Hello,

We run programming courses and maze-robot demonstrations at schools and companies, and we build and repair our own equipment. We need a small wheeled robot that finds its way through a standard micromouse maze on its own. We'd make about five a year.

The maze has 16 x 16 cells of 180 mm, corridors 168 mm wide and walls 50 mm high. We put it together from panels, so floor joints can stand up by 1 mm. The robot must turn on the spot in a corridor with at least 10 mm free all round. We want 1 m/s on the straights, reached within one cell from rest, and a mass under 150 g. It should notice walls on both sides and a wall ahead from 100 mm off. It's used indoors.

Trainees are hard on equipment. The robot will hit walls at full speed; allow 50 N on its front. People pick it up between the walls and press it down again, so allow 50 N downward and 30 N sideways on whatever they hold.

One charge should last 12 minutes of running. Our chargers take two-cell 7.4 V lithium packs with a lead for the middle tap. Packs are changed between runs, without tools. One switch must turn everything off.

The processor gets burnt out now and then, so we must be able to replace it without soldering. Please also leave a place to plug in a gyro module with eight pins at 2.54 mm pitch, for the advanced course.

Cost matters: this is a modest teaching tool, not a championship machine. We have a general workshop with machine tools, printers, a laser cutter and an electronics bench. Outside it we use the usual moulders, sheet metal firms, circuit board makers and catalogue suppliers.

Regards,
Training equipment manager

# The design

**What the maze asks for**

Half a 168 mm corridor is 84 mm, so with 10 mm free no point may lie more than 74 mm from the turning axis. Reaching 1 m/s within 180 mm takes 1²/(2 × 0.18) = 2.8 m/s². The floor joints demand more than 1 mm under everything except the rolling and sliding contacts. The hard loads are 50 N on the nose, and 50 N down and 30 N sideways on the handle.

**Two wheels, and the circuit board as the chassis**

Two driven wheels on one axle turn the robot about its own middle without scrubbing, which four fixed wheels can't do. A skid carries the nose.

The robot needs a circuit board anyway, so I make it the chassis. A separate 2 mm plastic plate of the same outline would add 7,960 mm² × 2 mm × 1.27 mg/mm³ = 20 g. That takes an estimated 125 g to 145 g, and leaves almost no reserve.

The board is 1.6 mm FR4, 92 mm wide. Its nose is a half circle of 46 mm radius about a point 24 mm ahead of the axle, so the tip lies 70 mm from the turning axis. The tyres span 88 mm, so the board's edge meets a wall before they do.

**Choosing the drive**

Small stepper motors would give exact steps, but two with a 20 mm frame weigh about 120 g. I take N20 brushed gearmotors with Hall encoders, and 34 mm wheels.

The rotors count as extra mass. Each has about 2.4 g, mostly within 3.7 mm radius, so J = ½ × 0.0024 × 0.0037² = 1.6 × 10⁻⁸ kg m². Through 29.86:1 and a 17 mm wheel radius that acts like 50 g. At the 150 g limit each wheel therefore needs (0.15 + 0.10) × 2.8 × 17 / 2 = 6 mN m.

- **29.86:1** gives 730 rpm, or 1.3 m/s free. Stall torque is 32 mN m, and I allow a quarter of it, 8 mN m, as steady load. At 1 m/s, 32 × (1 − 1/1.3) = 7.4 mN m is left.
- **50:1** gives only 0.78 m/s.
- **10:1** leaves 2.7 mN m steady, where about 3.8 is needed.

**Keeping the weight low and the axle square**

With the motors directly on the board, the deck would sit 5 mm under the axle. I put it 11 mm under, and a 6 mm saddle lifts each motor. This lowers the board and all it carries.

The motor can beds on its round flanks in the saddle's cradle. A bridge over it presses it down through a rubber pad 1.6 mm thick, squeezed by 0.4 mm. I estimate 40 N, with a scatter of 11 to 72 N from prints and pads. At a friction of 0.3, 40 N holds 40 × 0.3 × (5 + 6) = 132 mN m, against 64 mN m when a wheel is reversed at full speed. At the low end the can may slip, until the gearbox's flat underside stops it on the saddle.

The bridge's M2.5 screws have 0.4 mm play in their holes over 19.2 mm, which would allow 1.2° of toe. Two dowels in each saddle, with 0.1 mm play over 17 mm, cut that to 0.34°.

The screws are 25 mm long, since 20 mm doesn't reach through bridge and board. They stand fast in the bridge as studs, with their heads 2.2 mm proud. Thin nuts under the board leave the tips 1.35 mm off the floor.

**Nose, tail and floor joints**

A ball caster is too tall for a nose this low. The skid is a turned acetal dome, 1.5 mm high with a 3.75 mm radius. It slopes right up to the board, so it rides over a 1 mm edge. A 4.4 mm skid would hold the board level; the short one keeps the lever on its 3 mm stem small, and sets the nose down by 2.5°. Leads near the nose are clipped to 0.5 mm, and clear the floor by 1.2 mm.

The battery sits behind the axle, because controller and sensors fill the front. Stacking it on the controller would bury a part that must come out, and move weight from the wheels to the skid. The price is balance. The centre of mass is an estimated 2.7 mm ahead of the axle and 13.5 mm high, so the robot leans back above 9.81 × 2.7 / 13.5 = 2 m/s². Two ramped runners, 1.2 mm off the floor and 50 mm apart, catch it after 1.9°.

**A battery holder that is also the handle**

A crosswise box takes packs up to 45 x 17 x 12.6 mm. A tower above it and a fin in front give fingers a hold; the tower's top is about 46 mm off the floor, so nobody has to reach deep between the 50 mm walls. The pack slides in from the left behind a 2.4 mm barb on a printed tongue. A tab opens the catch, and a finger through the slot in the back pushes the pack out.

With 50 N down on the tower's front edge, the runners take 50 × 22.5 / 36 = 31 N and the wheels the rest; at its back edge the runners take it all, and the robot tips back over them. On the fin's front edge the wheels take most of it, 50 × (36 − 8.3) / 36 = 38 N. The 30 N sideways bends the fin and the front strap that carry the tower, just above the tray: 30 × 29 mm over a section modulus of 43 mm³ is 20 MPa, under half of what PETG bears. At the board it pulls 30 × 38.5 / 27 = 43 N on two tapping screws, and the runners hook under the tail edge as a second hold.

**Circuit, sensors and wires**

A bought STM32 module plugs face down into two 20-way sockets. Four infrared pairs look for walls: two ahead, and two at 72° to the sides. The emitters run two in series through 51 ohm, at (7.4 − 2.7) / 51 = 0.09 A. Two stacked eight-way sockets wait for the gyro.

The push switch is rated for only 0.1 A, so it is to drive a transistor that cuts motors and logic together. This transistor, the buzzer's transistor, the fuse, the motor driver, the regulators and the tap's divider aren't in the model yet, and still need places on the board. Its second pole breaks the lead from the cells' tap to the divider that measures it. A six-wire harness runs from a socket behind the axle to each encoder. The pack's plug mates with a socket on a short lead; a small cap filled with epoxy protects its joints.

**Making five a year**

No piece pays for a mould. The board is etched, drilled and routed. Saddles, bridges, holder and cap are printed in PETG, which bends well enough for the catch. The holder is printed on its back so that the tongue flexes along its layers; saddles and bridges are solid. The skid is turned, and its stem is heat-staked. Pads, foam and heat-shrink sleeves are cut from stock. Everything else is bought, and the leads are spliced and soldered at the bench.

**Assembly and repair**

Solder the low parts first, then the sockets, then the aimed sensors. Stake the skid. Hook the holder under the tail and screw it on from below. Set in the saddles, the motors with their wheels pressed on, and the bridges, and tighten the nuts with threadlocker. Plug in the harnesses and the controller, then the battery. A motor comes out after two nuts and one plug.

**Check against the brief**

- **Turning room:** met. The farthest point is at 70 mm, which leaves 14 mm.
- **Speed, 1 m/s:** met by calculation; 1.3 m/s free.
- **1 m/s within one cell:** met by calculation, 6 mN m needed against 7.4 available. The robot leans on its runners while it does so.
- **Mass:** met, about 125 g estimated.
- **Floor joints:** met, 1.2 mm at the lowest fixed points.
- **Seeing walls:** to be tested. The forward beams point 2.5° down and meet the floor about 210 mm ahead of their lenses.
- **50 N on the nose:** met by calculation. The mass acts about 10.5 mm above the nose's edge, and 57 mm of width is left between holes, so 50 × 10.5 over 57 × 1.6² / 6 = 24 mm³ gives 22 MPa, low for FR4.
- **Handle loads:** the holder meets the 30 N sideways by calculation. Under 50 N down the motors may lift off their seats until the cans touch the bridges, 0.2 mm away; to be tested, once the holder and the gearboxes' shafts and bushes have been worked out for this load.
- **Picking up between the walls:** missed. Both harness loops stand above the handle and can catch a finger. They must be shortened and tied down below the tower's top, on a route still to be worked out that stays clear of the fingers' hold on tower and fin, the wheels, the gyro's place and the pack's catch, plug and leads. The model below still has the high loops, and it can't be released for building until they are put right.
- **12 minutes:** met by calculation. A 300 mAh pack allows a mean of 1.5 A, and running should take about 2 × 0.7 / 4 + 0.15 = 0.5 A, with the motors at a quarter of their stall current.
- **7.4 V packs with a tap, changed without tools:** met for the pack and its change. Its 2 mm pitch plug may need an adapter at the chargers; which plug they take is still to be asked of you.
- **One switch:** met in the circuit plan only, until the transistor is on the board. One pole cuts motors and logic. The tap's divider alone would go on drawing 8 µA from a stored pack, so the second pole cuts it off too.
- **Controller without soldering, and a gyro place:** met, with spare controllers whose header pins are already fitted on the processor's side.
- **Cost:** not costed; parts and bench hours for five must be priced before release.

Another trade-off: the right sensors block the controller's USB socket, so firmware goes in through the debug header.

design.py (build123d, millimetres) builds the pieces and their assembly, and ends with product, the parts list, where each made piece names the folder of its shop programs. Its other words: bodies: what moves as one, the first standing still; joins: how the copies of a body hold; joints: a tree, each at 0 in the pose drawn; holds_by: the pair that keeps a setting, or hand, or load; flexible: thin and springy; couples: gears, screws, belts and cables; rolls: how it runs on the floor; cables: drawn only; order: each copy with the way it comes from, and how far; show: about six seconds of the product at work; set: formed after fitting; along: threaded on before the wire is fixed; yearly: how many are made in a year; spec: the ratings, loads, sizes and flows of such a product; drives: what moves each axis; unit: two parts of one bought reducer or screw. Part 1 of 2:

FILE: design.py
"""A two-wheeled maze robot whose circuit board is its chassis."""

import math
from collections import namedtuple

from build123d import *


# Chassis frame: origin in the middle of the axle, x forward, y to the left, z up, square to the board.
RIGHT, LEFT = -1, 1
UP = (Align.CENTER, Align.CENTER, Align.MIN)
DOWN = (Align.CENTER, Align.CENTER, Align.MAX)

# Chassis board
BOARD_T = 1.6
DECK = -11  # its upper face
BOARD_W = 92
NOSE_X = 24  # centre of the round nose
TAIL_X = -34.5
BAY_REAR, BAY_FRONT, BAY_Y, BAY_R = -18, 16, 35, 1  # cut-outs for the wheels
LEAD_OUT, LEAD_IN = 1, 1  # leads are clipped under the board, and moulded into their parts
NOSE_LEAD_OUT = 0.5  # sensors, transistors and small resistors are clipped shorter, to clear a floor joint under the low nose

# Nose skid
SKID_X, SKID_D, SKID_H = 66.8, 6, 1.5
SKID_R = (SKID_H**2 + (SKID_D / 2) ** 2) / (2 * SKID_H)  # the dome runs right up to the board, and rides over a floor joint of 1 mm
SKID_HOLE, SKID_HEAD_D, SKID_HEAD_H = 3, 4, 0.5

# Wheels, the stock 34 mm ones for N20 gearmotors: the origin lies in the tyre's middle plane, z points outward
TRACK = 81.5
TYRE_D, TYRE_W, TYRE_EDGE = 34, 6.5, 1.2
TREADS, TREAD_W, TREAD_DEEP, TREAD_LAND = 60, 0.6, 0.3, 0.3
RIM_D, RIM_FACE, RIM_BACK, RIM_EDGE, RIM_BORE = 26, 2.6, -3, 0.9, 21.8
GROOVE_W, GROOVE_DEEP, RIB_PLAY = 2.5, 1, 0.3  # holds the tyre's rib
SPOKES, SPOKE_T, SPOKE_AT = 3, 3.4, 45
WINDOW_IN, WINDOW_OUT = 4.3, 10.6  # radii
WINDOW_FROM, WINDOW_TO = (14, 20.5), (99, 107.5)  # degrees from the shaft's flat, inner and outer corner
WINDOW_BOW = 14  # radius of the spokes' swept flanks
WINDOW_R = 0.2
BOSS_D, BOSS_END = 8, -5.7
RECESS_D, RECESS_DEEP = 4.3, 0.8
HUB_TIGHT, HUB_LEAD, RELIEF_D, RELIEF_DEEP = 0.04, 0.4, 3.2, 2.7  # the relief starts the shaft, and shortens the press

# N20 gearmotor: the origin lies on the gearbox's face, the shaft points to +z, the encoder's socket to +y
MOTOR_Y = 33.5
MOTOR_W, MOTOR_H, GEARBOX_L, CAN_L, CAN_WALL, CAP_T = 12, 10, 9, 15, 0.5, 1.2
SHAFT_D, SHAFT_FLAT, SHAFT_L, BUSH_D, BUSH_H = 3, 2.5, 9.3, 4, 0.7
FACE_HOLES, FACE_THREAD = 9, 1.6
PLATES = ((0, 0.9), (-4.9, 0.7), (-8.3, 0.7))  # outer face, thickness
PLATE_R, POST_D, POST_AT = 0.8, 1.8, (4.6, -3.6)
MODULE, PRESSURE, BACKLASH = 0.15, 20, 0.03
STAGES = ((16, 31), (14, 33), (13, 35), (14, 34))  # pinion, wheel: 29.86 to 1
GEAR_LINE, GEAR_PIN, GEAR_HUB, ROTOR_SHAFT, RUN = 28, 0.8, 1.4, 1, 0.05
FIRST_AT, THIRD_AT = MODULE * sum(STAGES[0]) / 2, -MODULE * sum(STAGES[2]) / 2  # the clusters' pins, along the gear line
CORE_D, CORE_Z, CORE_L, AIR_GAP, COMMUTATOR_D, COMMUTATOR_Z, COMMUTATOR_L = 7.4, -12, 7, 0.2, 2.4, -20.7, 2
ENCODER_Z, ENCODER_T, ENCODER_TOP, TERMINAL_X = -25.3, 1.2, 14.2, 4.5
VIA_D, VIA_Y = 0.6, 7.3  # a row of holes under the socket's pins
DISC_D, DISC_T, DISC_GAP, HALL_R, HALL_AT = 8, 3, 0.6, 5, 45
ENCODER_BACK = ENCODER_Z - ENCODER_T

# JST ZH, 6 ways, at the encoders
ZH_PITCH, ZH_W, ZH_T, ZH_L, ZH_WALL, ZH_DEEP, ZH_PIN, ZH_GRIP, ZH_PIN_Y = 1.5, 10.5, 3.7, 6, 0.5, 4.2, 0.5, 1.6, 8.7
# JST XH, 6 ways, at the board; JST PH, 3 ways, at the battery
Series = namedtuple("Series", "pitch end thick high wall floor mated pin hole")
XH, PH = Series(2.5, 2.45, 5.75, 7, 0.75, 2, 9.8, 0.64, 1), Series(2, 1.95, 4.5, 6, 0.55, 1.7, 8, 0.5, 0.8)
XH_AT = (-16.5, 20.75)  # the left one mirrors the right
SUPPLY_AT = (-11.5, -7.5)  # a short lead runs from here up to the battery's plug
POLES = dict(zip(("PACK", "TAP", "GND"), (PH.pitch, 0, -PH.pitch)))  # plus, the cells' tap, minus: their y in every PH plug and socket, keys toward +x
BATTERY_PLUG_AT, BATTERY_PLUG_YAW, BATTERY_PLUG_DIP = (2, -12, 24), 24, 18
TAIL_Z, TAIL_L = -0.9, 1  # the battery socket's pins turn behind it, and are clipped
CAP_WALL, CAP_DEEP, CAP_SKIRT = 1, 1.8, 1.2  # the cap over their solder joints
PLUG_PLAY, CONTACT_GRIP = 0.1, 0.02

# Motor mounts: the origin lies on the board, under the axle, in the middle plane; y points outward
# The screws stand fast in the bridge as studs. Nuts with threadlocker clamp its legs on the board, and leave two pitches of the tips free
SCREW_X, SCREW_Y, SCREW_D, SCREW_PITCH, SCREW_L, SCREW_CLEAR, SCREW_PROUD = 9.6, 17.5, 2.5, 0.45, 25, 2.9, 2.2
NUT_FLATS, NUT_H = 5, 1.6
BRIDGE_W, BRIDGE_IN, BRIDGE_TOP, EAR_R, EAR_BLEND = 16, 11.5, 18.6, 2.5, 1
BRIDGE_OUT = SCREW_Y + EAR_R
BRIDGE_THREAD, BRIDGE_PILOT = 8, 2.1  # the screws press their thread into its upper part, and stay tight in it
BRIDGE_PLAY, BRIDGE_LEAD = 0.2, 0.6
PAD_W, PAD_L, PAD_T, PAD_SQUEEZE, PAD_BULGE = 4, 8, 1.6, 0.4, 1  # rubber under the bridge presses the can into its cradle with about 40 N
ROOF = -DECK + MOTOR_H / 2 + PAD_T - PAD_SQUEEZE  # the bridge's underside
SADDLE_W, SADDLE_IN = 15, 9.5
SADDLE_H = -DECK - MOTOR_H / 2
CRADLE_H, CRADLE_RELIEF = 1.6, 0.2  # the can beds on its round flanks, clear of its flat, and so centres itself
CHEEK_H, CHEEK_PLAY, CHEEK_LEAD = 2.6, 0.1, 0.4  # beside the gearbox's two inner plates
SADDLE_HOLE, SADDLE_HOLE_X, SADDLE_HOLE_Z, SADDLE_HOLE_DEEP = 3, 2.7, 3.2, 3
SADDLE_RIB, SADDLE_RIB_W = 1, 6  # stands between two plates of the gearbox, clear of its post
DOWELS_Y, DOWEL_D, DOWEL_L, DOWEL_IN, DOWEL_SEAT, DOWEL_CLEAR = (12, 29), 2, 6, 4, 2.05, 2.1  # ISO 2338, glued in: they set the axle square to the board
DRILL_POINT = 0.3  # of its diameter

# Battery: it slides into the holder from the left, leads first, and stands out of it there
BATTERY_L, BATTERY_T, BATTERY_H, BATTERY_R = 45, 12.6, 17, 1.5  # the pack's largest sizes
BATTERY_Y, BATTERY_PLAY = 9, 0.2
FOAM_L, FOAM_H, FOAM_T, FOAM_Y = 14, 5, 3, 15  # keeps a thinner pack forward too, behind the catch

# Battery holder: the origin lies on the board, in the middle of the box's front
HOLDER_X, HOLDER_L, HOLDER_W, HOLDER_H, HOLDER_R = -22.5, 16, 54, 20.5, 1
HOLDER_WALL, BACK_WALL, TOWER_WALL = 1.5, 1.2, 1  # round the battery's room and the hollow tower
TOWER_W, TOWER_H, TOWER_BLEND = 15, 38.5, 2
FIN_L, FIN_T = 14.2, 4.6
TRAY_H = 7  # above it the back is open, for the leads and for the finger that pushes the pack out
GUSSET_H, GUSSET_SLOPE = 2.5, 15
GUIDE_L, GUIDE_H, GUIDE_LEAD = 4, 3, 1  # behind the pack, at the mouth and at the stop
RUNNER_W, RUNNER_X, RUNNER_R, RUNNER_RAMP = 4, -13.5, 3, 30  # two tail skids, on which the mouse leans as it speeds up
RUNNER_GAP = 1.2  # to the floor: a joint of 1 mm leaves the wheels their grip
HOOK_REACH, HOOK_PLAY, HOOK_LEAD = 2.5, 0.3, 0.5  # each runner reaches under the board's tail edge
TONGUE_Z, TONGUE_W, TONGUE_ROOT, TONGUE_TIP = 10.5, 7.5, 2.8, 1.6  # the battery's catch
BARB_H, BARB_LAND, BARB_L = 2.4, 0.7, 4.8
TAB_W, TAB_TOP = 7, 28  # pushed forward above the pack's way, it opens the catch with about 4 N
TOE_Y, TOE_W, TOE_H, TOE_T = 27.5, 3, 2, 1  # meets the left motor plug before a finger can overbend the tongue
HOLDER_SCREWS, TAPPING_D, TAPPING_L, TAPPING_PILOT, TAPPING_CLEAR = (-19.5, -12), 2.2, 9.5, 1.7, 2.4

# Controller, STM32F103 "Blue Pill", face down; 2.54 mm headers
PITCH, PIN, PIN_HOLE = 2.54, 0.64, 1
PILL_X, PILL_W, PILL_L, PILL_ROWS, PILL_WAYS = 37.4, 22.8, 53, 15.24, 20
NOTCH_W, NOTCH_DEEP = 11, 1
HEADER_OUT, SOLDER_D, SOLDER_H = 6, 1.7, 1.2
STRIP_W, STRIP_H, STRIP_DEEP, STRIP_LIP, CONTACT_W = 2.5, 8.5, 6.5, 1, 1.2
STRIP_SEAM, BAR_SEAM = 0.2, 0.5  # notches between the ways
PILL_LIFT = 0.5  # it stands a little short of home, held by its 40 contacts
PILL_Z = DECK + STRIP_H + PILL_LIFT + PITCH  # its lower face
USB_W, USB_FOOT, USB_H, USB_L, USB_WALL, USB_LIP = 7.9, 5.9, 2.7, 5.6, 0.3, 0.5  # micro-USB B
CHIP = (2, 1.25, 0.6)  # 0805
PILL_CAPACITORS = [(-3.6, y) for y in (-16.5, -14, -6, -4)] + [(2.2, y) for y in (-6, -3.5, -1)] + [(0.4, y) for y in (15, 18)]
PILL_RESISTORS = [(-3.8, y) for y in (-1.5, 0.5, 2.5, 4.5, 12.5, 16.5, 19)] + [(x, y) for x in (1, 3.9) for y in (-15.5, -13, -10.5)] + [(4.8, y) for y in (12.5, 17)]
PILL_REGULATOR_AT, PROCESSOR_Y, CRYSTAL_Y, JUMPER_Y, DEBUG_Y = (-3.5, -10), -1, 10, -14, 23
REGULATOR_LEGS = [(x, -1.1) for x in (-0.95, 0, 0.95)] + [(x, 1.1) for x in (-0.95, 0.95)]  # SOT-23-5
GYRO_X, GYRO_WAYS = 8.7, 8  # two stacked sockets, which stand empty; wired for a gyro module

# Infrared pairs, T-1 3/4: the origin lies behind the flange, x points along the beam
LED_D, LED_L, FLANGE_D, FLANGE_T, LED_LEAD, LED_HOLE = 5, 8.6, 5.8, 1, 0.5, 0.9
LED_H, LED_BACK, LED_BEND = 5.3, 2.4, 1.6
SIDE_AIM = 72
# The left forward pair mirrors the right one
EMITTERS = [(x, side * y, side * aim) for x, y, aim in ((39, 32.2, 0), (61.4, 11, SIDE_AIM)) for side in (RIGHT, LEFT)]
RECEIVERS = [(x, side * y, side * aim) for x, y, aim in ((37.2, 38.8, 0), (56, 15.5, SIDE_AIM)) for side in (RIGHT, LEFT)]
SHRINK = 0.2
LONG_SLEEVE = (7, FLANGE_D - SHRINK, 11)  # outside, bore, length
SHORT_SLEEVE = (6, LED_D - SHRINK, 5.5)

# Buzzer, power resistors, switch
BUZZER_AT, BUZZER_D, BUZZER_H, BUZZER_PINS, BUZZER_PIN, BUZZER_PORT = (18.3, -20.5), 12, 9.5, 7.6, 0.6, 2
SEAL_D, SEAL_T, SEAL_TAB = 11.6, 0.1, (5, 7.5)
RESISTORS = [(26.5, -37.3, 180), (23.1, 38.8, 0)]
RESISTOR_D, RESISTOR_WAIST, RESISTOR_L, RESISTOR_CAP, RESISTOR_LIFT = 5.4, 4.9, 15.5, 3.6, 0.5
RESISTOR_SPAN, RESISTOR_LEAD, RESISTOR_BEND, RESISTOR_HOLE = 5.08, 0.7, 0.9, 1.1
SWITCH_AT, SWITCH_W, SWITCH_BASE, SWITCH_H, SWITCH_PITCH, SWITCH_ROW, SWITCH_HOLE = (-25.8, -38.7), 8, 3.6, 7.3, 2.5, 5.4, 0.9
LATCH_W, LATCH_HEAD, LATCH_T = 3, 4, 0.5
STEM_W, STEM_SHOULDER, STEM_TOP, KNOB, SWITCH_TRAVEL, SWITCH_LATCHED = 3.6, 10, 13.1, (3.1, 2.2), 2.5, 1.5

# Small parts: TO-92 transistors, quarter-watt resistors that stand aslant, can capacitors
TRANSISTORS = [(20.2, 33, 90), (57.5, 0.5, 90)]
TO92_D, TO92_FLAT, TO92_H, TO92_LIFT, TO92_PITCH, TO92_LEAD, TO92_HOLE = 4.8, 1.4, 4.8, 3.8, 1.27, 0.42, 0.75
AXIALS = [(52.2, -4.8, 0), (52.6, 5.5, 0)]
AXIAL_D, AXIAL_WAIST, AXIAL_L, AXIAL_CAP, AXIAL_LIFT, AXIAL_LEAN = 2.3, 1.9, 5.8, 1.6, 1, 32
AXIAL_SPAN, AXIAL_LEAD, AXIAL_BEND, AXIAL_HOLE = 5.08, 0.45, 0.6, 0.8
CAPACITORS = [(17.3, 23.8, 90), (22.5, 24.2, 90), (31.2, -32, 90), (62.2, -2.4, 90)]
CAPACITOR_D, CAPACITOR_H, CAPACITOR_SEAT, CAPACITOR_FOOT, CAPACITOR_TAB = 4, 5.4, 4.3, 0.9, (2.1, 0.65, 0.2)

# Wires
WIRE_D, THIN_D, SPLICE_D, LOOM_D = 1.5, 0.9, 2.1, 3.5

# The chassis tips forward about the axle until the skid's dome touches the floor.
BALL_Z = DECK - BOARD_T - SKID_H + SKID_R
TILT = math.degrees(math.asin((TYRE_D / 2 - SKID_R) / math.hypot(SKID_X, BALL_Z)) + math.atan2(BALL_Z, SKID_X))
CHASSIS = Location((0, 0, TYRE_D / 2), (0, TILT, 0))
RUNNER_Z = (RUNNER_GAP + RUNNER_R - TYRE_D / 2 + (HOLDER_X + RUNNER_X) * math.sin(math.radians(TILT))) / math.cos(math.radians(TILT)) - DECK  # the centre of its round


def row(ways, pitch):
    return [(k - (ways - 1) / 2) * pitch for k in range(ways)]


def polar(radius, angle):
    return radius * math.cos(math.radians(angle)), radius * math.sin(math.radians(angle))


def spread(x, y, angle, points):
    """Points of a part that stands at x, y, turned by angle."""
    c, s = polar(1, angle)
    return [(x + u * c - v * s, y + u * s + v * c) for u, v in points]


# Leaded parts by their reference: place, turn, leads, hole
SENSOR_LEADS = [(-LED_BACK, v) for v in row(2, PITCH)]
LEADED = {
    "A1": ((PILL_X, 0, 0), [(u, v) for u in row(2, PILL_ROWS) for v in row(PILL_WAYS, PITCH)], PIN_HOLE),
    "J1": ((*SUPPLY_AT, 180), [(0, v) for v in POLES.values()], PH.hole),
    "J2": ((XH_AT[0], RIGHT * XH_AT[1], 0), [(0, v) for v in row(6, XH.pitch)], XH.hole),
    "J3": ((XH_AT[0], LEFT * XH_AT[1], 180), [(0, v) for v in row(6, XH.pitch)], XH.hole),
    "J4": ((GYRO_X, 0, 0), [(0, v) for v in row(GYRO_WAYS, PITCH)], PIN_HOLE),
    "SW1": ((*SWITCH_AT, 0), [(u, v) for v in row(2, SWITCH_ROW) for u in row(3, SWITCH_PITCH)], SWITCH_HOLE),
    "BZ1": ((*BUZZER_AT, 0), [(0, v) for v in row(2, BUZZER_PINS)], PIN_HOLE),
    **{f"D{k + 1}": (place, SENSOR_LEADS, LED_HOLE) for k, place in enumerate(EMITTERS)},
    **{f"Q{k + 1}": (place, SENSOR_LEADS, LED_HOLE) for k, place in enumerate(RECEIVERS)},
    **{f"Q{k + 5}": (place, [(u, 0) for u in row(3, TO92_PITCH)], TO92_HOLE) for k, place in enumerate(TRANSISTORS)},
    **{f"R{k + 1}": (place, [(0, 0), (RESISTOR_SPAN, 0)], RESISTOR_HOLE) for k, place in enumerate(RESISTORS)},
    **{f"R{k + 3}": (place, [(0, 0), (AXIAL_SPAN, 0)], AXIAL_HOLE) for k, place in enumerate(AXIALS)},
}
MOUNT_HOLES = [(x, side * SCREW_Y) for side in (RIGHT, LEFT) for x in (SCREW_X, -SCREW_X)]
DOWEL_HOLES = [(0, side * y) for side in (RIGHT, LEFT) for y in DOWELS_Y]
PLAIN_HOLES = ([(at, SCREW_CLEAR) for at in MOUNT_HOLES] + [(at, DOWEL_CLEAR) for at in DOWEL_HOLES]
               + [((x, 0), TAPPING_CLEAR) for x in HOLDER_SCREWS] + [((SKID_X, 0), SKID_HOLE)])
LEAD_END, NOSE_LEAD_END = -BOARD_T - LEAD_OUT, -BOARD_T - NOSE_LEAD_OUT


# ---------------------------------------------------------------- made pieces


def board_outline():
    half = BOARD_W / 2
    with BuildSketch() as outline:
        with BuildLine():
            Polyline((NOSE_X, half), (TAIL_X, half), (TAIL_X, -half), (NOSE_X, -half))
            ThreePointArc((NOSE_X, -half), (NOSE_X + half, 0), (NOSE_X, half))
        make_face()
        with Locations(*[((BAY_REAR + BAY_FRONT) / 2, side * half) for side in (RIGHT, LEFT)]):
            RectangleRounded(BAY_FRONT - BAY_REAR, 2 * (half - BAY_Y), BAY_R, mode=Mode.SUBTRACT)
    return outline.sketch


def make_chassis_board():
    outline = board_outline()
    with BuildPart() as board:
        with BuildSketch():
            add(outline)
            for place, leads, hole in LEADED.values():
                with Locations(*spread(*place, leads)):
                    Circle(hole / 2, mode=Mode.SUBTRACT)
            for place, hole in PLAIN_HOLES:
                with Locations(place):
                    Circle(hole / 2, mode=Mode.SUBTRACT)
        extrude(amount=BOARD_T)
    return board.part


def skid(stem):
    """A low dome whose shoulder lies on z = 0, under a stem of that outline."""
    with BuildPart() as dome:
        with BuildSketch(Plane.XZ):
            with BuildLine():
                Polyline((0, -SKID_H), *stem, (SKID_D / 2, 0))
                RadiusArc((SKID_D / 2, 0), (0, -SKID_H), SKID_R)
            make_face()
        revolve(axis=Axis.Z)
    return dome.part


def make_nose_skid():
    """Its stem is heat-staked over the board."""
    stem, head, top = SKID_HOLE / 2, SKID_HEAD_D / 2, BOARD_T + SKID_HEAD_H
    return skid([(0, top), (head, top), (head, BOARD_T), (stem, BOARD_T), (stem, 0)])


def make_motor_saddle():
    """Lifts the gearmotor to the axle's height and keeps it in line; its narrow inner end lies between the bridge's legs, clear of the gyro socket."""
    can_front, cheek_end = MOTOR_Y - GEARBOX_L - BRIDGE_PLAY, MOTOR_Y + PLATES[1][0] + BRIDGE_PLAY
    rib_from, rib_to = MOTOR_Y + PLATES[2][0] + BRIDGE_PLAY, MOTOR_Y + PLATES[1][0] - PLATES[1][1] - BRIDGE_PLAY
    channel, bed = MOTOR_W + 2 * CHEEK_PLAY, can_section(relief=CRADLE_RELIEF)
    with BuildPart() as saddle:
        with Locations((0, SADDLE_IN, 0)):
            Box(SADDLE_W, MOTOR_Y - SADDLE_IN, SADDLE_H, align=(Align.CENTER, Align.MIN, Align.MIN))
            Box(SADDLE_W, can_front - SADDLE_IN, SADDLE_H + CRADLE_H, align=(Align.CENTER, Align.MIN, Align.MIN))
        with BuildSketch(Plane.XZ):  # cradle
            with Locations((0, -DECK)):
                add(bed)
        extrude(amount=-can_front, mode=Mode.SUBTRACT)
        with BuildSketch(Plane.XZ.offset(-can_front)) as cheeks:
            with Locations((0, SADDLE_H)):
                Rectangle(SADDLE_W, CHEEK_H, align=(Align.CENTER, Align.MIN))
                Rectangle(channel, CHEEK_H, align=(Align.CENTER, Align.MIN), mode=Mode.SUBTRACT)
            chamfer(cheeks.vertices().group_by(Axis.Y)[-1].sort_by(Axis.X)[1:3], CHEEK_LEAD)
        extrude(amount=can_front - cheek_end)
        with Locations((0, (rib_from + rib_to) / 2, SADDLE_H)):
            Box(SADDLE_RIB_W, rib_to - rib_from, SADDLE_RIB, align=UP)
        with Locations(*[(side * (MOTOR_W + SADDLE_W) / 2, BRIDGE_OUT + BRIDGE_PLAY, 0) for side in (1, -1)]):
            Box(SADDLE_W, BRIDGE_OUT, -DECK, align=(Align.CENTER, Align.MAX, Align.MIN), mode=Mode.SUBTRACT)
        with BuildSketch(Plane.XZ.offset(-MOTOR_Y)):
            with Locations(*[(side * SADDLE_HOLE_X, SADDLE_HOLE_Z) for side in (1, -1)]):
                Circle(SADDLE_HOLE / 2)
        extrude(amount=SADDLE_HOLE_DEEP, mode=Mode.SUBTRACT)
        with Locations(*[(0, y, 0) for y in DOWELS_Y]):
            Cylinder(DOWEL_SEAT / 2, DOWEL_IN, align=UP, mode=Mode.SUBTRACT)
            with Locations((0, 0, DOWEL_IN)):
                Cone(DOWEL_SEAT / 2, 0, DRILL_POINT * DOWEL_SEAT, align=UP, mode=Mode.SUBTRACT)
    return saddle.part


def make_motor_bridge():
    """Straddles the motor's can. Its legs stand on the board, and the pad under its roof holds the can down."""
    half, ears = MOTOR_W / 2 + BRIDGE_PLAY, [(side * SCREW_X, SCREW_Y) for side in (1, -1)]
    with BuildPart() as bridge:
        with BuildSketch() as plan:
            with Locations((0, BRIDGE_IN)):
                Rectangle(BRIDGE_W, SCREW_Y - BRIDGE_IN, align=(Align.CENTER, Align.MIN))
            with Locations((0, SCREW_Y)):
                SlotCenterToCenter(2 * SCREW_X, 2 * EAR_R)
            fillet([v for v in plan.vertices() if abs(abs(v.X) - BRIDGE_W / 2) < 0.01], EAR_BLEND)
        extrude(amount=BRIDGE_TOP)
        with BuildSketch(Plane.XZ):
            with Locations((0, -DECK)):
                Circle(half)
                Rectangle(2 * half, MOTOR_H + 2 * BRIDGE_PLAY, mode=Mode.INTERSECT)
            Rectangle(2 * half, -DECK, align=(Align.CENTER, Align.MIN))
            Rectangle(PAD_W + 2 * PAD_BULGE, ROOF, align=(Align.CENTER, Align.MIN))
            Trapezoid(2 * (half + BRIDGE_LEAD), BRIDGE_LEAD, 45, align=(Align.CENTER, Align.MIN))
        extrude(amount=-MOTOR_Y, mode=Mode.SUBTRACT)
        with Locations(*ears):
            Cylinder(BRIDGE_PILOT / 2, BRIDGE_TOP, align=UP, mode=Mode.SUBTRACT)
            Cylinder(SCREW_CLEAR / 2, BRIDGE_TOP - BRIDGE_THREAD, align=UP, mode=Mode.SUBTRACT)
    return bridge.part


def make_motor_pad():
    """Self-adhesive, at its free thickness."""
    with BuildPart() as pad:
        Box(PAD_W, PAD_L, PAD_T)
    return pad.part


def runner_outline():
    """A ramp each way from a round sole, and above it a hook under the board's tail edge."""
    edge, under = TAIL_X - HOLDER_X - HOOK_PLAY, -BOARD_T - HOOK_PLAY
    slope, keel = math.tan(math.radians(RUNNER_RAMP)), RUNNER_Z - RUNNER_R / math.cos(math.radians(RUNNER_RAMP))
    tip = edge + HOOK_REACH
    with BuildSketch() as runner:
        Polygon((-HOLDER_L, 0), (-HOLDER_L, keel + slope * (RUNNER_X + HOLDER_L)), (RUNNER_X, keel), (tip, keel + slope * (tip - RUNNER_X)),
                (tip, under - HOOK_LEAD), (tip - HOOK_LEAD, under), (edge, under), (edge, 0), align=None)
        fillet(runner.vertices().sort_by(Axis.Y)[0], RUNNER_R)
    return runner.sketch


def make_battery_holder():
    """A crosswise box, open to the left and slotted at the back, with a tower and a fin to lift the mouse by, and two runners under the tail."""
    wall, back, mouth, runner = HOLDER_WALL, BACK_WALL - HOLDER_L, HOLDER_W / 2, runner_outline()
    stop, barb = (BATTERY_Y + side * (BATTERY_L / 2 + BATTERY_PLAY) for side in (-1, 1))
    guide, root, tip = -BATTERY_T - 2 * BATTERY_PLAY, FIN_T / 2, barb + BARB_L
    with BuildPart() as holder:
        with BuildSketch(Plane.YZ) as front:
            Rectangle(HOLDER_W, HOLDER_H, align=(Align.CENTER, Align.MIN))
            Rectangle(TOWER_W, TOWER_H, align=(Align.CENTER, Align.MIN))
            fillet([v for v in front.vertices().group_by(Axis.Y)[1] if abs(v.X) < TOWER_W], TOWER_BLEND)
            fillet([v for v in front.vertices().group_by(Axis.Y)[1] if abs(v.X) > TOWER_W], HOLDER_R)
        extrude(amount=-HOLDER_L)
        with Locations((-HOLDER_L / 2, 0, HOLDER_H)):
            Box(HOLDER_L - 2 * TOWER_WALL, TOWER_W - 2 * TOWER_WALL, TOWER_H, align=UP, mode=Mode.SUBTRACT)
        with Locations((back, wall - mouth, wall)):  # the battery's room
            Box(HOLDER_L, HOLDER_W, HOLDER_H - 2 * wall, align=Align.MIN, mode=Mode.SUBTRACT)
        with Locations((-HOLDER_L, wall - mouth, TRAY_H)):  # the slot in its back
            Box(BACK_WALL, HOLDER_W, HOLDER_H - wall - TRAY_H, align=Align.MIN, mode=Mode.SUBTRACT)
        with BuildSketch():  # the tray's front, its stop, and a guide behind the pack
            Polygon((0, mouth - GUIDE_LEAD), (0, stop), (guide, stop), (guide, stop + GUIDE_L), (back, stop + GUIDE_L + guide - back), (back, stop - wall),
                    (wall, stop - wall), (wall, mouth), (GUIDE_LEAD / 2, mouth), align=None)
        extrude(amount=TRAY_H)
        Box(wall, mouth, wall, align=Align.MIN)  # the floor runs on under its lead-in
        for z, high in ((0, TRAY_H), (HOLDER_H - wall - GUIDE_H, GUIDE_H)):  # guides at the mouth
            with BuildSketch(Plane.XY.offset(z)):
                Polygon((-HOLDER_L, mouth), (-HOLDER_L, mouth - GUIDE_L), (guide, mouth - GUIDE_L), (guide, mouth - GUIDE_LEAD), (guide - GUIDE_LEAD, mouth), align=None)
            extrude(amount=high)
        with Locations((-HOLDER_L, mouth, HOLDER_H - wall)):  # a lip stiffens the roof from the tower to the mouth
            Box(BACK_WALL, mouth, GUIDE_H, align=(Align.MIN, Align.MAX, Align.MAX))
        with Locations((0, root, 0)):  # strap across the front
            Box(wall, root + TOWER_W / 2, HOLDER_H, align=(Align.MIN, Align.MAX, Align.MIN))
        with BuildSketch(Plane.YZ):  # gussets from the strap down to the tray
            with Locations((0, TRAY_H)):
                Trapezoid(2 * (wall - stop), GUSSET_H, GUSSET_SLOPE, align=(Align.CENTER, Align.MIN))
        extrude(amount=wall)
        Box(FIN_L, FIN_T, TOWER_H, align=(Align.MIN, Align.CENTER, Align.MIN))
        chamfer(holder.edges().filter_by(Axis.Y).group_by(Axis.X)[-1].sort_by(Axis.Z)[-1], HOLDER_R)
        for side in (RIGHT, LEFT):
            with BuildSketch(Plane.XZ.offset(side * mouth)):
                add(runner)
            extrude(amount=-side * RUNNER_W)
        with BuildSketch(Plane.XY.offset(TONGUE_Z)):  # the catch
            Polygon((0, root), (TONGUE_ROOT + HOLDER_R, root), (TONGUE_ROOT, root + HOLDER_R), (TONGUE_TIP, tip - TAB_W), (TONGUE_TIP, tip), (0, tip),
                    (-BARB_H, barb + BARB_LAND), (-BARB_H, barb), (0, barb), align=None)
        extrude(amount=TONGUE_W)
        with BuildSketch(Plane.YZ) as tab:
            with Locations((tip, TONGUE_Z)):
                Rectangle(TAB_W, TAB_TOP - TONGUE_Z, align=(Align.MAX, Align.MIN))
            fillet(tab.vertices().group_by(Axis.Y)[-1], 2 * HOLDER_R)
        extrude(amount=TONGUE_TIP)
        with Locations((0, TOE_Y, TONGUE_Z)):
            Box(TOE_T, TOE_W, TOE_H, align=(Align.MIN, Align.CENTER, Align.MAX))
        with Locations(*[(x - HOLDER_X, 0, 0) for x in HOLDER_SCREWS]):
            Cylinder(TAPPING_PILOT / 2, TAPPING_L, align=UP, mode=Mode.SUBTRACT)
    return holder.part


def make_battery_foam():
    """Self-adhesive, at its free thickness."""
    with BuildPart() as foam:
        Box(FOAM_T, FOAM_L, FOAM_H)
    return foam.part


def make_socket_cap():
    """Covers the solder joints behind the battery's socket. It is filled with epoxy, which parts them and grips the wires' insulation."""
    length, side = jst_length(PH, 3) + PLUG_PLAY, PH.thick / 2
    with BuildPart() as cap:
        with Locations((side, 0, CAP_SKIRT)):
            Box(PH.thick + CAP_WALL, length + 2 * CAP_WALL, CAP_SKIRT + CAP_DEEP + CAP_WALL, align=(Align.MAX, Align.CENTER, Align.MAX))
        Box(2 * PH.thick, length, CAP_SKIRT, align=UP, mode=Mode.SUBTRACT)
        with Locations((side - CAP_WALL, 0, 0)):
            Box(PH.thick, length - 2 * CAP_WALL, CAP_DEEP, align=(Align.MAX, Align.CENTER, Align.MAX), mode=Mode.SUBTRACT)
    return cap.part


def sleeve(outside, bore, length):
    with BuildPart() as tube:
        with BuildSketch(Plane.YZ):
            Circle(outside / 2)
            Circle(bore / 2, mode=Mode.SUBTRACT)
        extrude(amount=length)
    return tube.part


def make_long_sleeve():
    return sleeve(*LONG_SLEEVE)


def make_short_sleeve():
    return sleeve(*SHORT_SLEEVE)


# ---------------------------------------------------------------- the wheel, bought with its tyre on


def hub_window():
    """One opening between two swept spokes."""
    a, b = polar(WINDOW_IN, WINDOW_FROM[0]), polar(WINDOW_OUT, WINDOW_FROM[1])
    c, d = polar(WINDOW_OUT, WINDOW_TO[1]), polar(WINDOW_IN, WINDOW_TO[0])
    with BuildSketch() as window:
        with BuildLine():
            RadiusArc(a, b, -WINDOW_BOW)
            RadiusArc(b, c, -WINDOW_OUT)
            RadiusArc(c, d, WINDOW_BOW)
            RadiusArc(d, a, WINDOW_IN)
        make_face()
        fillet(window.vertices(), WINDOW_R)
    return window.sketch


def make_wheel_hub():
    window, web, bore = hub_window(), RIM_FACE - SPOKE_T, (SHAFT_D - HUB_TIGHT) / 2
    with BuildPart() as hub:
        with BuildSketch(Plane.XZ) as section:
            Polygon((0, BOSS_END), (BOSS_D / 2, BOSS_END), (BOSS_D / 2, web), (RIM_BORE / 2, web), (RIM_BORE / 2, RIM_BACK),
                    (RIM_D / 2, RIM_BACK), (RIM_D / 2, RIM_FACE), (0, RIM_FACE), align=None)
            fillet(section.vertices().group_by(Axis.X)[-1].sort_by(Axis.Y)[-1], RIM_EDGE)
            with Locations((RIM_D / 2, 0)):
                Rectangle(2 * GROOVE_DEEP, GROOVE_W, mode=Mode.SUBTRACT)
        revolve(axis=Axis.Z)
        with BuildSketch(Plane.XY.offset(RIM_FACE)):
            with PolarLocations(0, SPOKES):
                add(window)
        extrude(amount=-SPOKE_T, mode=Mode.SUBTRACT)
        with BuildSketch():  # for the N20's 3 mm D shaft, pressed on
            Circle(bore)
            with Locations((SHAFT_FLAT - SHAFT_D / 2 - HUB_TIGHT / 2, 0)):
                Rectangle(SHAFT_D, SHAFT_D, align=(Align.MIN, Align.CENTER), mode=Mode.SUBTRACT)
        extrude(amount=TYRE_W, both=True, mode=Mode.SUBTRACT)
        with Locations((0, 0, RIM_FACE)):
            Cylinder(RECESS_D / 2, RECESS_DEEP, align=DOWN, mode=Mode.SUBTRACT)
        with Locations((0, 0, BOSS_END)):  # lead-in
            Cone(SHAFT_D / 2 + HUB_LEAD, SHAFT_D / 4, SHAFT_D / 4 + HUB_LEAD, align=UP, mode=Mode.SUBTRACT)
            Cylinder(RELIEF_D / 2, RELIEF_DEEP, align=UP, mode=Mode.SUBTRACT)
        with Locations((0, 0, BOSS_END + RELIEF_DEEP)):
            Cone(RELIEF_D / 2, 0, RELIEF_D / 2, align=UP, mode=Mode.SUBTRACT)
    return hub.part


def make_tyre():
    bore = RIM_D / 2
    with BuildPart() as tyre:
        with BuildSketch(Plane.XZ) as section:
            with Locations((bore, 0)):
                Rectangle(TYRE_D / 2 - bore, TYRE_W, align=(Align.MIN, Align.CENTER))
            fillet(section.vertices().group_by(Axis.X)[-1], TYRE_EDGE)
            with Locations((bore, 0)):  # rib
                Rectangle(GROOVE_DEEP - RIB_PLAY, GROOVE_W - RIB_PLAY, align=(Align.MAX, Align.CENTER))
        revolve(axis=Axis.Z)
        for side in (1, -1):  # two staggered rows of tread
            with BuildSketch(Plane.XY.offset(side * TREAD_LAND)):
                with PolarLocations(TYRE_D / 2, TREADS, start_angle=side * 90 / TREADS):
                    Rectangle(2 * TREAD_DEEP, TREAD_W)
            extrude(amount=side * TYRE_W, mode=Mode.SUBTRACT)
    return tyre.part


# ---------------------------------------------------------------- the gearmotor, bought as a unit


def gear(teeth, first):
    """Spur teeth through three points of each involute flank, the first at that angle"""
    pitch, involute = MODULE * teeth / 2, lambda a: math.tan(a) - a
    base = pitch * math.cos(math.radians(PRESSURE))
    half = math.pi / (2 * teeth) - BACKLASH / (2 * pitch) + involute(math.radians(PRESSURE))
    flank = [(r, math.degrees(half - involute(math.acos(min(base / r, 1))))) for r in (pitch - 1.25 * MODULE, pitch, pitch + MODULE)]
    tooth = [(r, -a) for r, a in flank] + flank[::-1]
    with BuildSketch() as outline:
        Polygon(*[polar(r, first + k * 360 / teeth + a) for k in range(teeth) for r, a in tooth], align=None)
    return outline.sketch


def pinion(stage, toward):
    return gear(STAGES[stage][0], toward)


def wheel(stage, toward):
    return gear(STAGES[stage][1], toward + 180 / STAGES[stage][1])


def cluster(small, small_z, large, large_z, hub_z, pin):
    """A pinion and a wheel on one hub; each pair of heights runs from the front backward."""
    with BuildPart() as gears:
        for outline, (front, back) in ((small, small_z), (large, large_z)):
            with BuildSketch(Plane.XY.offset(front)):
                add(outline)
            extrude(amount=back - front)
        with Locations((0, 0, hub_z[0])):
            Cylinder(GEAR_HUB / 2, hub_z[0] - hub_z[1], align=DOWN)
        Cylinder((pin + RUN) / 2, GEARBOX_L, align=DOWN, mode=Mode.SUBTRACT)
    return gears.part


def make_first_cluster():
    return cluster(pinion(1, GEAR_LINE + 180), (-3.7, -6.2), wheel(0, GEAR_LINE + 180), (-6.2, -7.2), (-1, -8.2), GEAR_PIN)


def make_second_cluster():
    return cluster(pinion(2, GEAR_LINE + 180), (-2.6, -3.8), wheel(1, GEAR_LINE), (-3.8, -4.7), (-2.6, -4.8), ROTOR_SHAFT)


def make_third_cluster():
    return cluster(pinion(3, GEAR_LINE), (-1, -2.7), wheel(2, GEAR_LINE), (-2.7, -3.6), (-1, -4.8), GEAR_PIN)


def make_output_shaft():
    """The flat faces +x."""
    teeth, front, back = wheel(3, GEAR_LINE + 180 - SPOKE_AT), -1, -2.5
    with BuildPart() as shaft:
        with Locations((0, 0, front)):
            Cylinder(SHAFT_D / 2, SHAFT_L - front, align=UP)
        chamfer(shaft.edges().sort_by(Axis.Z)[-1], 0.2)
        with Locations((SHAFT_FLAT - SHAFT_D / 2, 0, 2 * BUSH_H)):
            Box(SHAFT_D, SHAFT_D, SHAFT_L, align=(Align.MIN, Align.CENTER, Align.MIN), mode=Mode.SUBTRACT)
        with BuildSketch(Plane.XY.offset(front)):
            add(teeth)
        extrude(amount=back - front)
        Cylinder(ROTOR_SHAFT / 2, PLATES[1][1] - PLATES[1][0], align=DOWN)  # stub, for the second cluster
    return shaft.part


def make_gearbox_frame():
    first, third = polar(FIRST_AT, GEAR_LINE), polar(THIRD_AT, GEAR_LINE)
    with BuildPart() as frame:
        for (face, thick), bore in zip(PLATES, (SHAFT_D + RUN, ROTOR_SHAFT + RUN, BUSH_D)):
            with BuildSketch(Plane.XY.offset(face)):
                RectangleRounded(MOTOR_W, MOTOR_H, PLATE_R)
                Circle(bore / 2, mode=Mode.SUBTRACT)
            extrude(amount=-thick)
        with BuildSketch():
            Circle(BUSH_D / 2)
            Circle((SHAFT_D + RUN) / 2, mode=Mode.SUBTRACT)
        extrude(amount=BUSH_H)
        with Locations(*[(x, 0) for x in row(2, FACE_HOLES)]):
            Cylinder(FACE_THREAD / 2, PLATES[0][1], align=DOWN, mode=Mode.SUBTRACT)
        with Locations((*first, PLATES[1][0])):  # the first cluster's pinion passes the middle plate
            Cylinder(MODULE * (STAGES[1][0] + 4) / 2, PLATES[1][1], align=DOWN, mode=Mode.SUBTRACT)
        with Locations(POST_AT, (-POST_AT[0], -POST_AT[1])):
            Cylinder(POST_D / 2, GEARBOX_L, align=DOWN)
        with Locations(first):
            Cylinder(GEAR_PIN / 2, GEARBOX_L, align=DOWN)
        with Locations(third):
            Cylinder(GEAR_PIN / 2, -PLATES[1][0], align=DOWN)
    return frame.part


def can_section(inset=0, relief=0):
    with BuildSketch() as section:
        Circle(MOTOR_W / 2 - inset)
        Rectangle(MOTOR_W, MOTOR_H + 2 * (relief - inset), mode=Mode.INTERSECT)
    return section.sketch


def make_motor_can():
    outside, inside = can_section(), can_section(CAN_WALL)
    with BuildPart() as can:
        with BuildSketch(Plane.XY.offset(-GEARBOX_L)):
            add(outside)
        extrude(amount=CAP_T - CAN_L)
        with BuildSketch(Plane.XY.offset(-GEARBOX_L - CAN_WALL)):
            add(inside)
        extrude(amount=-CAN_L, mode=Mode.SUBTRACT)
        with Locations((0, 0, -GEARBOX_L)):  # front bush, the pilot in the gearbox
            Cylinder(BUSH_D / 2, PLATES[2][1], align=UP)
        Cylinder((ROTOR_SHAFT + RUN) / 2, GEARBOX_L + CAN_L, align=DOWN, mode=Mode.SUBTRACT)
    return can.part


def make_field_magnets():
    with BuildPart() as magnets:
        with BuildSketch(Plane.XY.offset(CORE_Z + 1)):
            Circle(MOTOR_W / 2 - CAN_WALL)
            Circle(CORE_D / 2 + AIR_GAP, mode=Mode.SUBTRACT)
            Rectangle(MOTOR_W, CORE_D - 1, mode=Mode.INTERSECT)
        extrude(amount=-CORE_L - 2)
    return magnets.part


def make_end_cap():
    outside, inside, seat = can_section(), can_section(CAN_WALL), CAP_T - GEARBOX_L - CAN_L
    with BuildPart() as cap:
        with BuildSketch(Plane.XY.offset(seat)):
            add(outside)
        extrude(amount=-CAP_T)
        with BuildSketch(Plane.XY.offset(seat)):
            add(inside)
            Circle(CORE_D / 2, mode=Mode.SUBTRACT)
        extrude(amount=COMMUTATOR_L)
        with Locations((0, 0, ENCODER_Z)):  # rear bush
            Cylinder(BUSH_D / 2, seat - ENCODER_Z, align=UP)
        Cylinder((ROTOR_SHAFT + RUN) / 2, -ENCODER_Z, align=DOWN, mode=Mode.SUBTRACT)
    return cap.part


def make_brushes():
    """Two leaves on the commutator, and their terminals up to the encoder's board."""
    leaf, reach = 0.15, COMMUTATOR_D / 2
    with BuildPart() as brushes:
        with BuildSketch(Plane.XY.offset(COMMUTATOR_Z - 0.5)):
            with PolarLocations(0, 2):
                with Locations((-1, reach)):
                    Rectangle(1 + CORE_D / 2, leaf, align=Align.MIN)
            Circle(CORE_D / 2, mode=Mode.INTERSECT)
        extrude(amount=-1)
        with Locations(*[(side * TERMINAL_X, 0, ENCODER_Z) for side in (1, -1)]):
            Box(0.3, 1.5, -GEARBOX_L - CAN_L - ENCODER_Z, align=UP)
    return brushes.part


def make_rotor():
    """Shaft, pinion and three-pole core."""
    teeth, front, back = pinion(0, GEAR_LINE), -5.9, -8.2
    with BuildPart() as rotor:
        with BuildSketch(Plane.XY.offset(CORE_Z)):
            Circle(CORE_D / 2)
            Circle(CORE_D / 2 - 0.6, mode=Mode.SUBTRACT)
            with PolarLocations(CORE_D / 2, 3, start_angle=60):
                Rectangle(2, 1, mode=Mode.SUBTRACT)
            with PolarLocations(0, 3):
                Rectangle(CORE_D / 2 - 0.3, 1.2, align=(Align.MIN, Align.CENTER))
            Circle(ROTOR_SHAFT)
        extrude(amount=-CORE_L)
        with BuildSketch(Plane.XY.offset(front)):
            add(teeth)
        extrude(amount=back - front)
        with Locations((0, 0, front)):
            Cylinder(ROTOR_SHAFT / 2, front - ENCODER_BACK + DISC_GAP + DISC_T, align=DOWN)
        with Locations((0, 0, -GEARBOX_L - CAN_WALL - 2 * RUN)):  # thrust collar
            Cylinder(ROTOR_SHAFT, 0.5, align=DOWN)
    return rotor.part


def make_windings():
    """Three coils and the commutator."""
    with BuildPart() as copper:
        for pole in range(3):
            with BuildSketch(Plane.YZ.rotated((0, 0, 120 * pole)).offset(1.2)):
                with Locations((0, CORE_Z - CORE_L / 2)):
                    RectangleRounded(3.2, CORE_L + 2.2, 1)
                    Rectangle(1.2, CORE_L, mode=Mode.SUBTRACT)
            extrude(amount=1.4)
        with BuildSketch(Plane.XY.offset(COMMUTATOR_Z)):
            Circle(COMMUTATOR_D / 2)
            Circle(ROTOR_SHAFT / 2, mode=Mode.SUBTRACT)
        extrude(amount=-COMMUTATOR_L)
    return copper.part


def make_encoder_magnet():
    with BuildPart() as disc:
        with BuildSketch(Plane.XY.offset(ENCODER_BACK - DISC_GAP)):
            Circle(DISC_D / 2)
            Circle(ROTOR_SHAFT / 2, mode=Mode.SUBTRACT)
        extrude(amount=-DISC_T)
    return disc.part


def make_encoder_board():
    with BuildPart() as board:
        with BuildSketch(Plane.XY.offset(ENCODER_Z)):
            Circle(MOTOR_W / 2)
            Rectangle(MOTOR_W, ENCODER_TOP, align=(Align.CENTER, Align.MIN))
            Circle(ROTOR_SHAFT, mode=Mode.SUBTRACT)
            with Locations(*[(x, VIA_Y) for x in row(6, ZH_PITCH)]):
                Circle(VIA_D / 2, mode=Mode.SUBTRACT)
        extrude(amount=-ENCODER_T)
    return board.part


def make_hall_sensors():
    with BuildPart() as sensors:
        with BuildSketch(Plane.XY.offset(ENCODER_BACK)):
            with PolarLocations(HALL_R, 2, start_angle=270 - HALL_AT, angular_range=4 * HALL_AT):
                Rectangle(1.4, 3)
        extrude(amount=-DISC_T)
    return sensors.part


def make_encoder_socket():
    with BuildPart() as socket:
        with Locations((0, ENCODER_TOP, ENCODER_BACK - ZH_T / 2)):
            Box(ZH_W, ZH_L, ZH_T, align=(Align.CENTER, Align.MAX, Align.CENTER))
            Box(ZH_W - 2 * ZH_WALL, ZH_DEEP, ZH_T - 2 * ZH_WALL, align=(Align.CENTER, Align.MAX, Align.CENTER), mode=Mode.SUBTRACT)
    return socket.part


def make_encoder_pins():
    """The socket's pins, and their solder joints on the board's outer face."""
    with BuildPart() as pins:
        with Locations(*[(x, ENCODER_TOP - ZH_DEEP, ENCODER_BACK - ZH_T / 2) for x in row(6, ZH_PITCH)]):
            Box(ZH_PIN, ZH_DEEP - 1, ZH_PIN, align=(Align.CENTER, Align.MIN, Align.CENTER))
        with Locations(*[(x, ZH_PIN_Y, ENCODER_Z) for x in row(6, ZH_PITCH)]):
            Cone(0.55, ZH_PIN / 2, 0.6, align=UP)
    return pins.part


# ---------------------------------------------------------------- plugs and sockets


def make_encoder_plug():
    """JST ZHR-6; its nose lies on z = 0."""
    with BuildPart() as plug:
        Box(ZH_W - 2 * ZH_WALL - PLUG_PLAY, ZH_T - 2 * ZH_WALL - PLUG_PLAY, ZH_DEEP + PLUG_PLAY, align=UP)
        chamfer(plug.faces().sort_by(Axis.Z)[0].edges(), 0.3)
        with Locations((0, 0, ZH_DEEP + PLUG_PLAY)):
            Box(ZH_W, ZH_T - ZH_WALL, ZH_GRIP, align=UP)
        with Locations(*[(x, 0) for x in row(6, ZH_PITCH)]):
            Box(ZH_PIN - CONTACT_GRIP, ZH_PIN - CONTACT_GRIP, ZH_DEEP, align=UP, mode=Mode.SUBTRACT)
    return plug.part


def jst_length(jst, ways):
    return (ways - 1) * jst.pitch + 2 * jst.end


def jst_socket(jst, ways):
    """A shroud with two key slots on its +x side."""
    length = jst_length(jst, ways)
    with BuildPart() as socket:
        Box(jst.thick, length, jst.high, align=UP)
        with Locations((0, 0, jst.floor)):
            Box(jst.thick - 2 * jst.wall, length - 2 * jst.wall, jst.high, align=UP, mode=Mode.SUBTRACT)
        with Locations(*[(jst.thick / 2, y, jst.floor + 1) for y in row(2, (ways - 1) * jst.pitch)]):
            Box(jst.thick / 2, 1.2, jst.high, align=UP, mode=Mode.SUBTRACT)
        with GridLocations(0, jst.pitch, 1, ways):
            Box(jst.pin, jst.pin, jst.floor, align=UP, mode=Mode.SUBTRACT)
    return socket.part


def jst_plug(jst, ways):
    """As it sits in its socket."""
    length, play = jst_length(jst, ways), 2 * jst.wall + PLUG_PLAY
    with BuildPart() as plug:
        with Locations((0, 0, jst.floor)):
            Box(jst.thick - play, length - play, jst.mated - jst.floor, align=UP)
        chamfer(plug.faces().sort_by(Axis.Z)[0].edges(), 0.3)
        with Locations((0, 0, jst.mated)):
            Box(jst.thick - jst.wall, length, 1, align=DOWN)
        with Locations(*[(0, y, jst.mated) for y in row(2, (ways - 1) * jst.pitch)]):  # keys
            Box(jst.thick / 2, 1, jst.mated - jst.floor - 1.5, align=(Align.MIN, Align.CENTER, Align.MAX))
        with GridLocations(0, jst.pitch, 1, ways):
            Box(jst.pin - CONTACT_GRIP, jst.pin - CONTACT_GRIP, jst.high, align=UP, mode=Mode.SUBTRACT)
    return plug.part


def jst_pins(jst, ways):
    with BuildPart() as pins:
        with Locations(*[(0, y, LEAD_END) for y in row(ways, jst.pitch)]):
            Box(jst.pin, jst.pin, jst.high - 1 - LEAD_END, align=UP)
    return pins.part


def make_motor_socket():
    return jst_socket(XH, 6)


def make_motor_socket_pins():
    return jst_pins(XH, 6)


def make_motor_plug():
    return jst_plug(XH, 6)


def make_supply_socket():
    return jst_socket(PH, 3)


def make_supply_socket_pins():
    return jst_pins(PH, 3)


def make_battery_socket():
    return jst_socket(PH, 3)


def make_battery_socket_pins():
    """They turn toward -x, where the wires are soldered on."""
    with BuildPart() as pins:
        with Locations(*[(0, y, TAIL_Z - PH.pin / 2) for y in POLES.values()]):
            Box(PH.pin, PH.pin, PH.high - 1 - TAIL_Z + PH.pin / 2, align=UP)
            Box(TAIL_L, PH.pin, PH.pin, align=(Align.MAX, Align.CENTER, Align.MIN))
    return pins.part


def make_battery_plug():
    return jst_plug(PH, 3)


def socket_strip(ways):
    with BuildPart() as strip:
        with BuildSketch():
            Rectangle(STRIP_W, ways * PITCH)
            with GridLocations(STRIP_W, PITCH, 2, ways - 1):
                RegularPolygon(STRIP_SEAM, 4, mode=Mode.SUBTRACT)
        extrude(amount=STRIP_H)
        with GridLocations(0, PITCH, 1, ways):
            Box(CONTACT_W - CONTACT_GRIP, CONTACT_W - CONTACT_GRIP, STRIP_H - STRIP_LIP, align=UP, mode=Mode.SUBTRACT)
            Box(PIN + PLUG_PLAY, PIN + PLUG_PLAY, STRIP_H, align=UP, mode=Mode.SUBTRACT)
        with BuildSketch(Plane.XY.offset(STRIP_H)):
            with GridLocations(0, PITCH, 1, ways):
                Rectangle(1.6, 1.6)
        extrude(amount=-0.6, taper=45, mode=Mode.SUBTRACT)  # leads the pins in
    return strip.part


def make_controller_socket():
    return socket_strip(PILL_WAYS)


def make_gyro_socket():
    return socket_strip(GYRO_WAYS)


def make_socket_contact():
    """A box contact on a solder tail"""
    with BuildPart() as contact:
        Box(CONTACT_W, CONTACT_W, STRIP_H - STRIP_LIP, align=UP)
        with Locations((0, 0, STRIP_H)):
            Box(PIN - CONTACT_GRIP, PIN - CONTACT_GRIP, STRIP_DEEP, align=DOWN, mode=Mode.SUBTRACT)
        Box(PIN, PIN, -LEAD_END, align=DOWN)
    return contact.part

# ---------------------------------------------------------------- the controller, bought as a unit; its lower face lies on z = 0


def make_controller_board():
    with BuildPart() as board:
        with BuildSketch():
            Rectangle(PILL_W, PILL_L)
            with Locations((0, -PILL_L / 2)):
                Trapezoid(NOTCH_W + 2 * NOTCH_DEEP, NOTCH_DEEP, 45, align=(Align.CENTER, Align.MIN), mode=Mode.SUBTRACT)
            with GridLocations(PILL_ROWS, PITCH, 2, PILL_WAYS):
                Circle(PIN_HOLE / 2, mode=Mode.SUBTRACT)
        extrude(amount=BOARD_T)
    return board.part


def make_controller_bars():
    """The headers' bars, and the two boot jumpers."""
    with BuildPart() as bars:
        with BuildSketch():
            with GridLocations(PILL_ROWS, 0, 2, 1):
                Rectangle(PITCH, PILL_WAYS * PITCH)
                with GridLocations(PITCH, PITCH, 2, PILL_WAYS - 1):
                    RegularPolygon(BAR_SEAM, 4, mode=Mode.SUBTRACT)
            with GridLocations(PILL_ROWS, PITCH, 2, PILL_WAYS):
                Rectangle(PIN, PIN, mode=Mode.SUBTRACT)
        extrude(amount=-PITCH)
        with Locations((2, JUMPER_Y)):
            Box(2 * PITCH, 3 * PITCH, PITCH, align=DOWN)
            with Locations((0, -PITCH / 2)):
                Box(2 * PITCH, 2 * PITCH, PITCH + HEADER_OUT, align=DOWN)
    return bars.part


def make_controller_pins():
    with BuildPart() as pins:
        with Locations((0, 0, BOARD_T)):
            with GridLocations(PILL_ROWS, PITCH, 2, PILL_WAYS):
                Box(PIN, PIN, BOARD_T + PITCH + HEADER_OUT, align=DOWN)
                Cone(SOLDER_D / 2, PIN / 2, SOLDER_H, align=UP)
        with Locations(*[(x, DEBUG_Y, 0) for x in row(4, PITCH)]):  # debug header, bent outward
            Box(PIN, PIN, PITCH / 2, align=DOWN)
            with Locations((0, -PIN / 2, -PITCH / 2)):
                Box(PIN, HEADER_OUT + PITCH, PIN, align=(Align.CENTER, Align.MIN, Align.CENTER))
            with Locations((0, 0, BOARD_T)):
                Cone(SOLDER_D / 2, PIN / 2, SOLDER_H / 2, align=UP)
    return pins.part


def make_controller_metal():
    """The micro-USB shell and the crystal's can."""
    w, foot = USB_W / 2, USB_FOOT / 2
    with BuildPart() as metal:
        with BuildSketch(Plane.XZ.offset(PILL_L / 2)) as mouth:
            Polygon((-w, -USB_H), (w, -USB_H), (w, foot - w), (foot, 0), (-foot, 0), (-w, foot - w), align=None)
            fillet(mouth.vertices(), 2 * USB_WALL)
            offset(amount=-USB_WALL, mode=Mode.SUBTRACT)
        extrude(amount=-USB_L)
        with Locations(Location((0, USB_WALL - PILL_L / 2, USB_WALL / 2 - USB_H), (30, 0, 0))):  # flared lip
            Box(USB_W - 4 * USB_WALL, USB_LIP + USB_WALL, USB_WALL, align=(Align.CENTER, Align.MAX, Align.CENTER))
        with BuildSketch():
            with Locations((0, CRYSTAL_Y)):
                SlotOverall(10.5, 4)
        extrude(amount=-3.5)
    return metal.part


def make_controller_chips():
    with BuildPart() as chips:
        with Locations((0, PROCESSOR_Y)):  # LQFP-48
            Box(7, 7, 1.5, rotation=(0, 0, 45), align=DOWN)
        with Locations((-3.8, JUMPER_Y)):  # reset button
            Box(3.5, 6, 3, align=DOWN)
        with Locations((0, USB_L - PILL_L / 2, 0)):  # the USB socket's back and tongue
            Box(USB_FOOT, 1, USB_H, align=(Align.CENTER, Align.MIN, Align.MAX))
            with Locations((0, 0, -0.6 * USB_H)):
                Box(5, USB_L - 1, 0.6, align=(Align.CENTER, Align.MAX, Align.CENTER))
        with Locations((*PILL_REGULATOR_AT, BOARD_T)):
            Box(2.9, 1.6, 1.1, align=UP)
        with Locations(*[(x, y, BOARD_T) for x, y in PILL_RESISTORS]):
            Box(CHIP[0] - 0.8, CHIP[1], CHIP[2], align=UP)
    return chips.part


def make_controller_capacitors():
    with BuildPart() as capacitors:
        with Locations(*[(x, y, BOARD_T) for x, y in PILL_CAPACITORS]):
            Box(CHIP[0] - 0.8, CHIP[1], CHIP[1] - 0.3, align=UP)
    return capacitors.part


def make_controller_solder():
    """The tinned ends of its chip parts, and the regulator's legs."""
    with BuildPart() as ends:
        with Locations(*[(x + u, y, BOARD_T) for x, y in PILL_CAPACITORS + PILL_RESISTORS for u in row(2, CHIP[0] - 0.25)]):
            Box(0.55, CHIP[1], CHIP[2], align=UP)
        with Locations(*[(x, y, BOARD_T) for x, y in spread(*PILL_REGULATOR_AT, 0, REGULATOR_LEGS)]):
            Box(0.4, 0.6, CHIP[2], align=UP)
    return ends.part


# ---------------------------------------------------------------- other bought parts


def make_sensor_lens():
    with BuildPart() as lens:
        with BuildSketch():
            with BuildLine():
                Polyline((LED_L, 0), (0, 0), (0, FLANGE_D / 2), (FLANGE_T, FLANGE_D / 2), (FLANGE_T, LED_D / 2), (LED_L - LED_D / 2, LED_D / 2))
                RadiusArc((LED_L - LED_D / 2, LED_D / 2), (LED_L, 0), LED_D / 2)
            make_face()
        revolve(axis=Axis.X)
    return lens.part


def make_sensor_lead():
    with BuildPart() as lead:
        with BuildLine(Plane.XZ) as path:
            FilletPolyline((0, 0), (-LED_BACK, 0), (-LED_BACK, NOSE_LEAD_END - LED_H), radius=LED_BEND)
        with BuildSketch(Plane.YZ):
            Circle(LED_LEAD / 2)
        sweep(path=path.wire())
    return lead.part


def resistor_body(diameter, waist, length, cap, lift, lean=0):
    """A coated rod with a cap at each end; it leans toward +x."""
    end, step, foot = diameter / 2, diameter / 5, Location((0, 0, lift), (0, lean, 0))
    with BuildPart() as body:
        with BuildSketch(Plane(foot * Plane.XZ.location)) as section:
            Polygon((0, 0), (end, 0), (end, cap), (waist / 2, cap + step), (waist / 2, length - cap - step), (end, length - cap), (end, length), (0, length), align=None)
            fillet([v for v in section.vertices() if v.X > 0], diameter / 4)
        revolve(axis=foot.z_axis)
    return body.part


def make_power_resistor():
    return resistor_body(RESISTOR_D, RESISTOR_WAIST, RESISTOR_L, RESISTOR_CAP, RESISTOR_LIFT)


def make_power_resistor_foot():
    with BuildPart() as lead:
        with Locations((0, 0, LEAD_END)):
            Cylinder(RESISTOR_LEAD / 2, RESISTOR_LIFT - LEAD_END, align=UP)
    return lead.part


def make_power_resistor_hairpin():
    """The upper lead, folded over and down beside the body."""
    top = RESISTOR_LIFT + RESISTOR_L
    crest, beside = top + RESISTOR_BEND + 0.1, RESISTOR_D / 2 + RESISTOR_LEAD / 2
    with BuildPart() as lead:
        with BuildLine(Plane.XZ) as path:
            FilletPolyline((0, top), (0, crest), (beside - 1, crest), (beside, top - 1), (RESISTOR_SPAN, 0), (RESISTOR_SPAN, LEAD_END), radius=RESISTOR_BEND)
        with BuildSketch(Plane.XY.offset(top)):
            Circle(RESISTOR_LEAD / 2)
        sweep(path=path.wire())
    return lead.part


def make_small_resistor():
    return resistor_body(AXIAL_D, AXIAL_WAIST, AXIAL_L, AXIAL_CAP, AXIAL_LIFT, AXIAL_LEAN)


def make_small_resistor_foot():
    body = make_small_resistor()
    with BuildPart() as lead:
        with Locations((0, 0, NOSE_LEAD_END)):
            Cylinder(AXIAL_LEAD / 2, AXIAL_LIFT + AXIAL_LEAD - NOSE_LEAD_END, align=UP)
        add(body, mode=Mode.SUBTRACT)
    return lead.part


def make_small_resistor_hairpin():
    rise, run = polar(1, AXIAL_LEAN)
    cap, crest = [(along * run, AXIAL_LIFT + along * rise) for along in (AXIAL_L, AXIAL_L + 2 * AXIAL_BEND)]
    with BuildPart() as lead:
        with BuildLine(Plane.XZ) as path:
            FilletPolyline((AXIAL_SPAN, NOSE_LEAD_END), (AXIAL_SPAN, cap[1]), crest, cap, radius=AXIAL_BEND)
        with BuildSketch(Plane.XY.offset(NOSE_LEAD_END)):
            with Locations((AXIAL_SPAN, 0)):
                Circle(AXIAL_LEAD / 2)
        sweep(path=path.wire())
    return lead.part


def make_transistor():
    with BuildPart() as case:
        with BuildSketch(Plane.XY.offset(TO92_LIFT)):
            Circle(TO92_D / 2)
            with Locations((0, -TO92_FLAT)):
                Rectangle(TO92_D, TO92_D, align=(Align.CENTER, Align.MAX), mode=Mode.SUBTRACT)
        extrude(amount=TO92_H)
        with GridLocations(TO92_PITCH, 0, 3, 1):
            Box(TO92_LEAD, TO92_LEAD, TO92_LIFT + LEAD_IN, align=UP, mode=Mode.SUBTRACT)
    return case.part
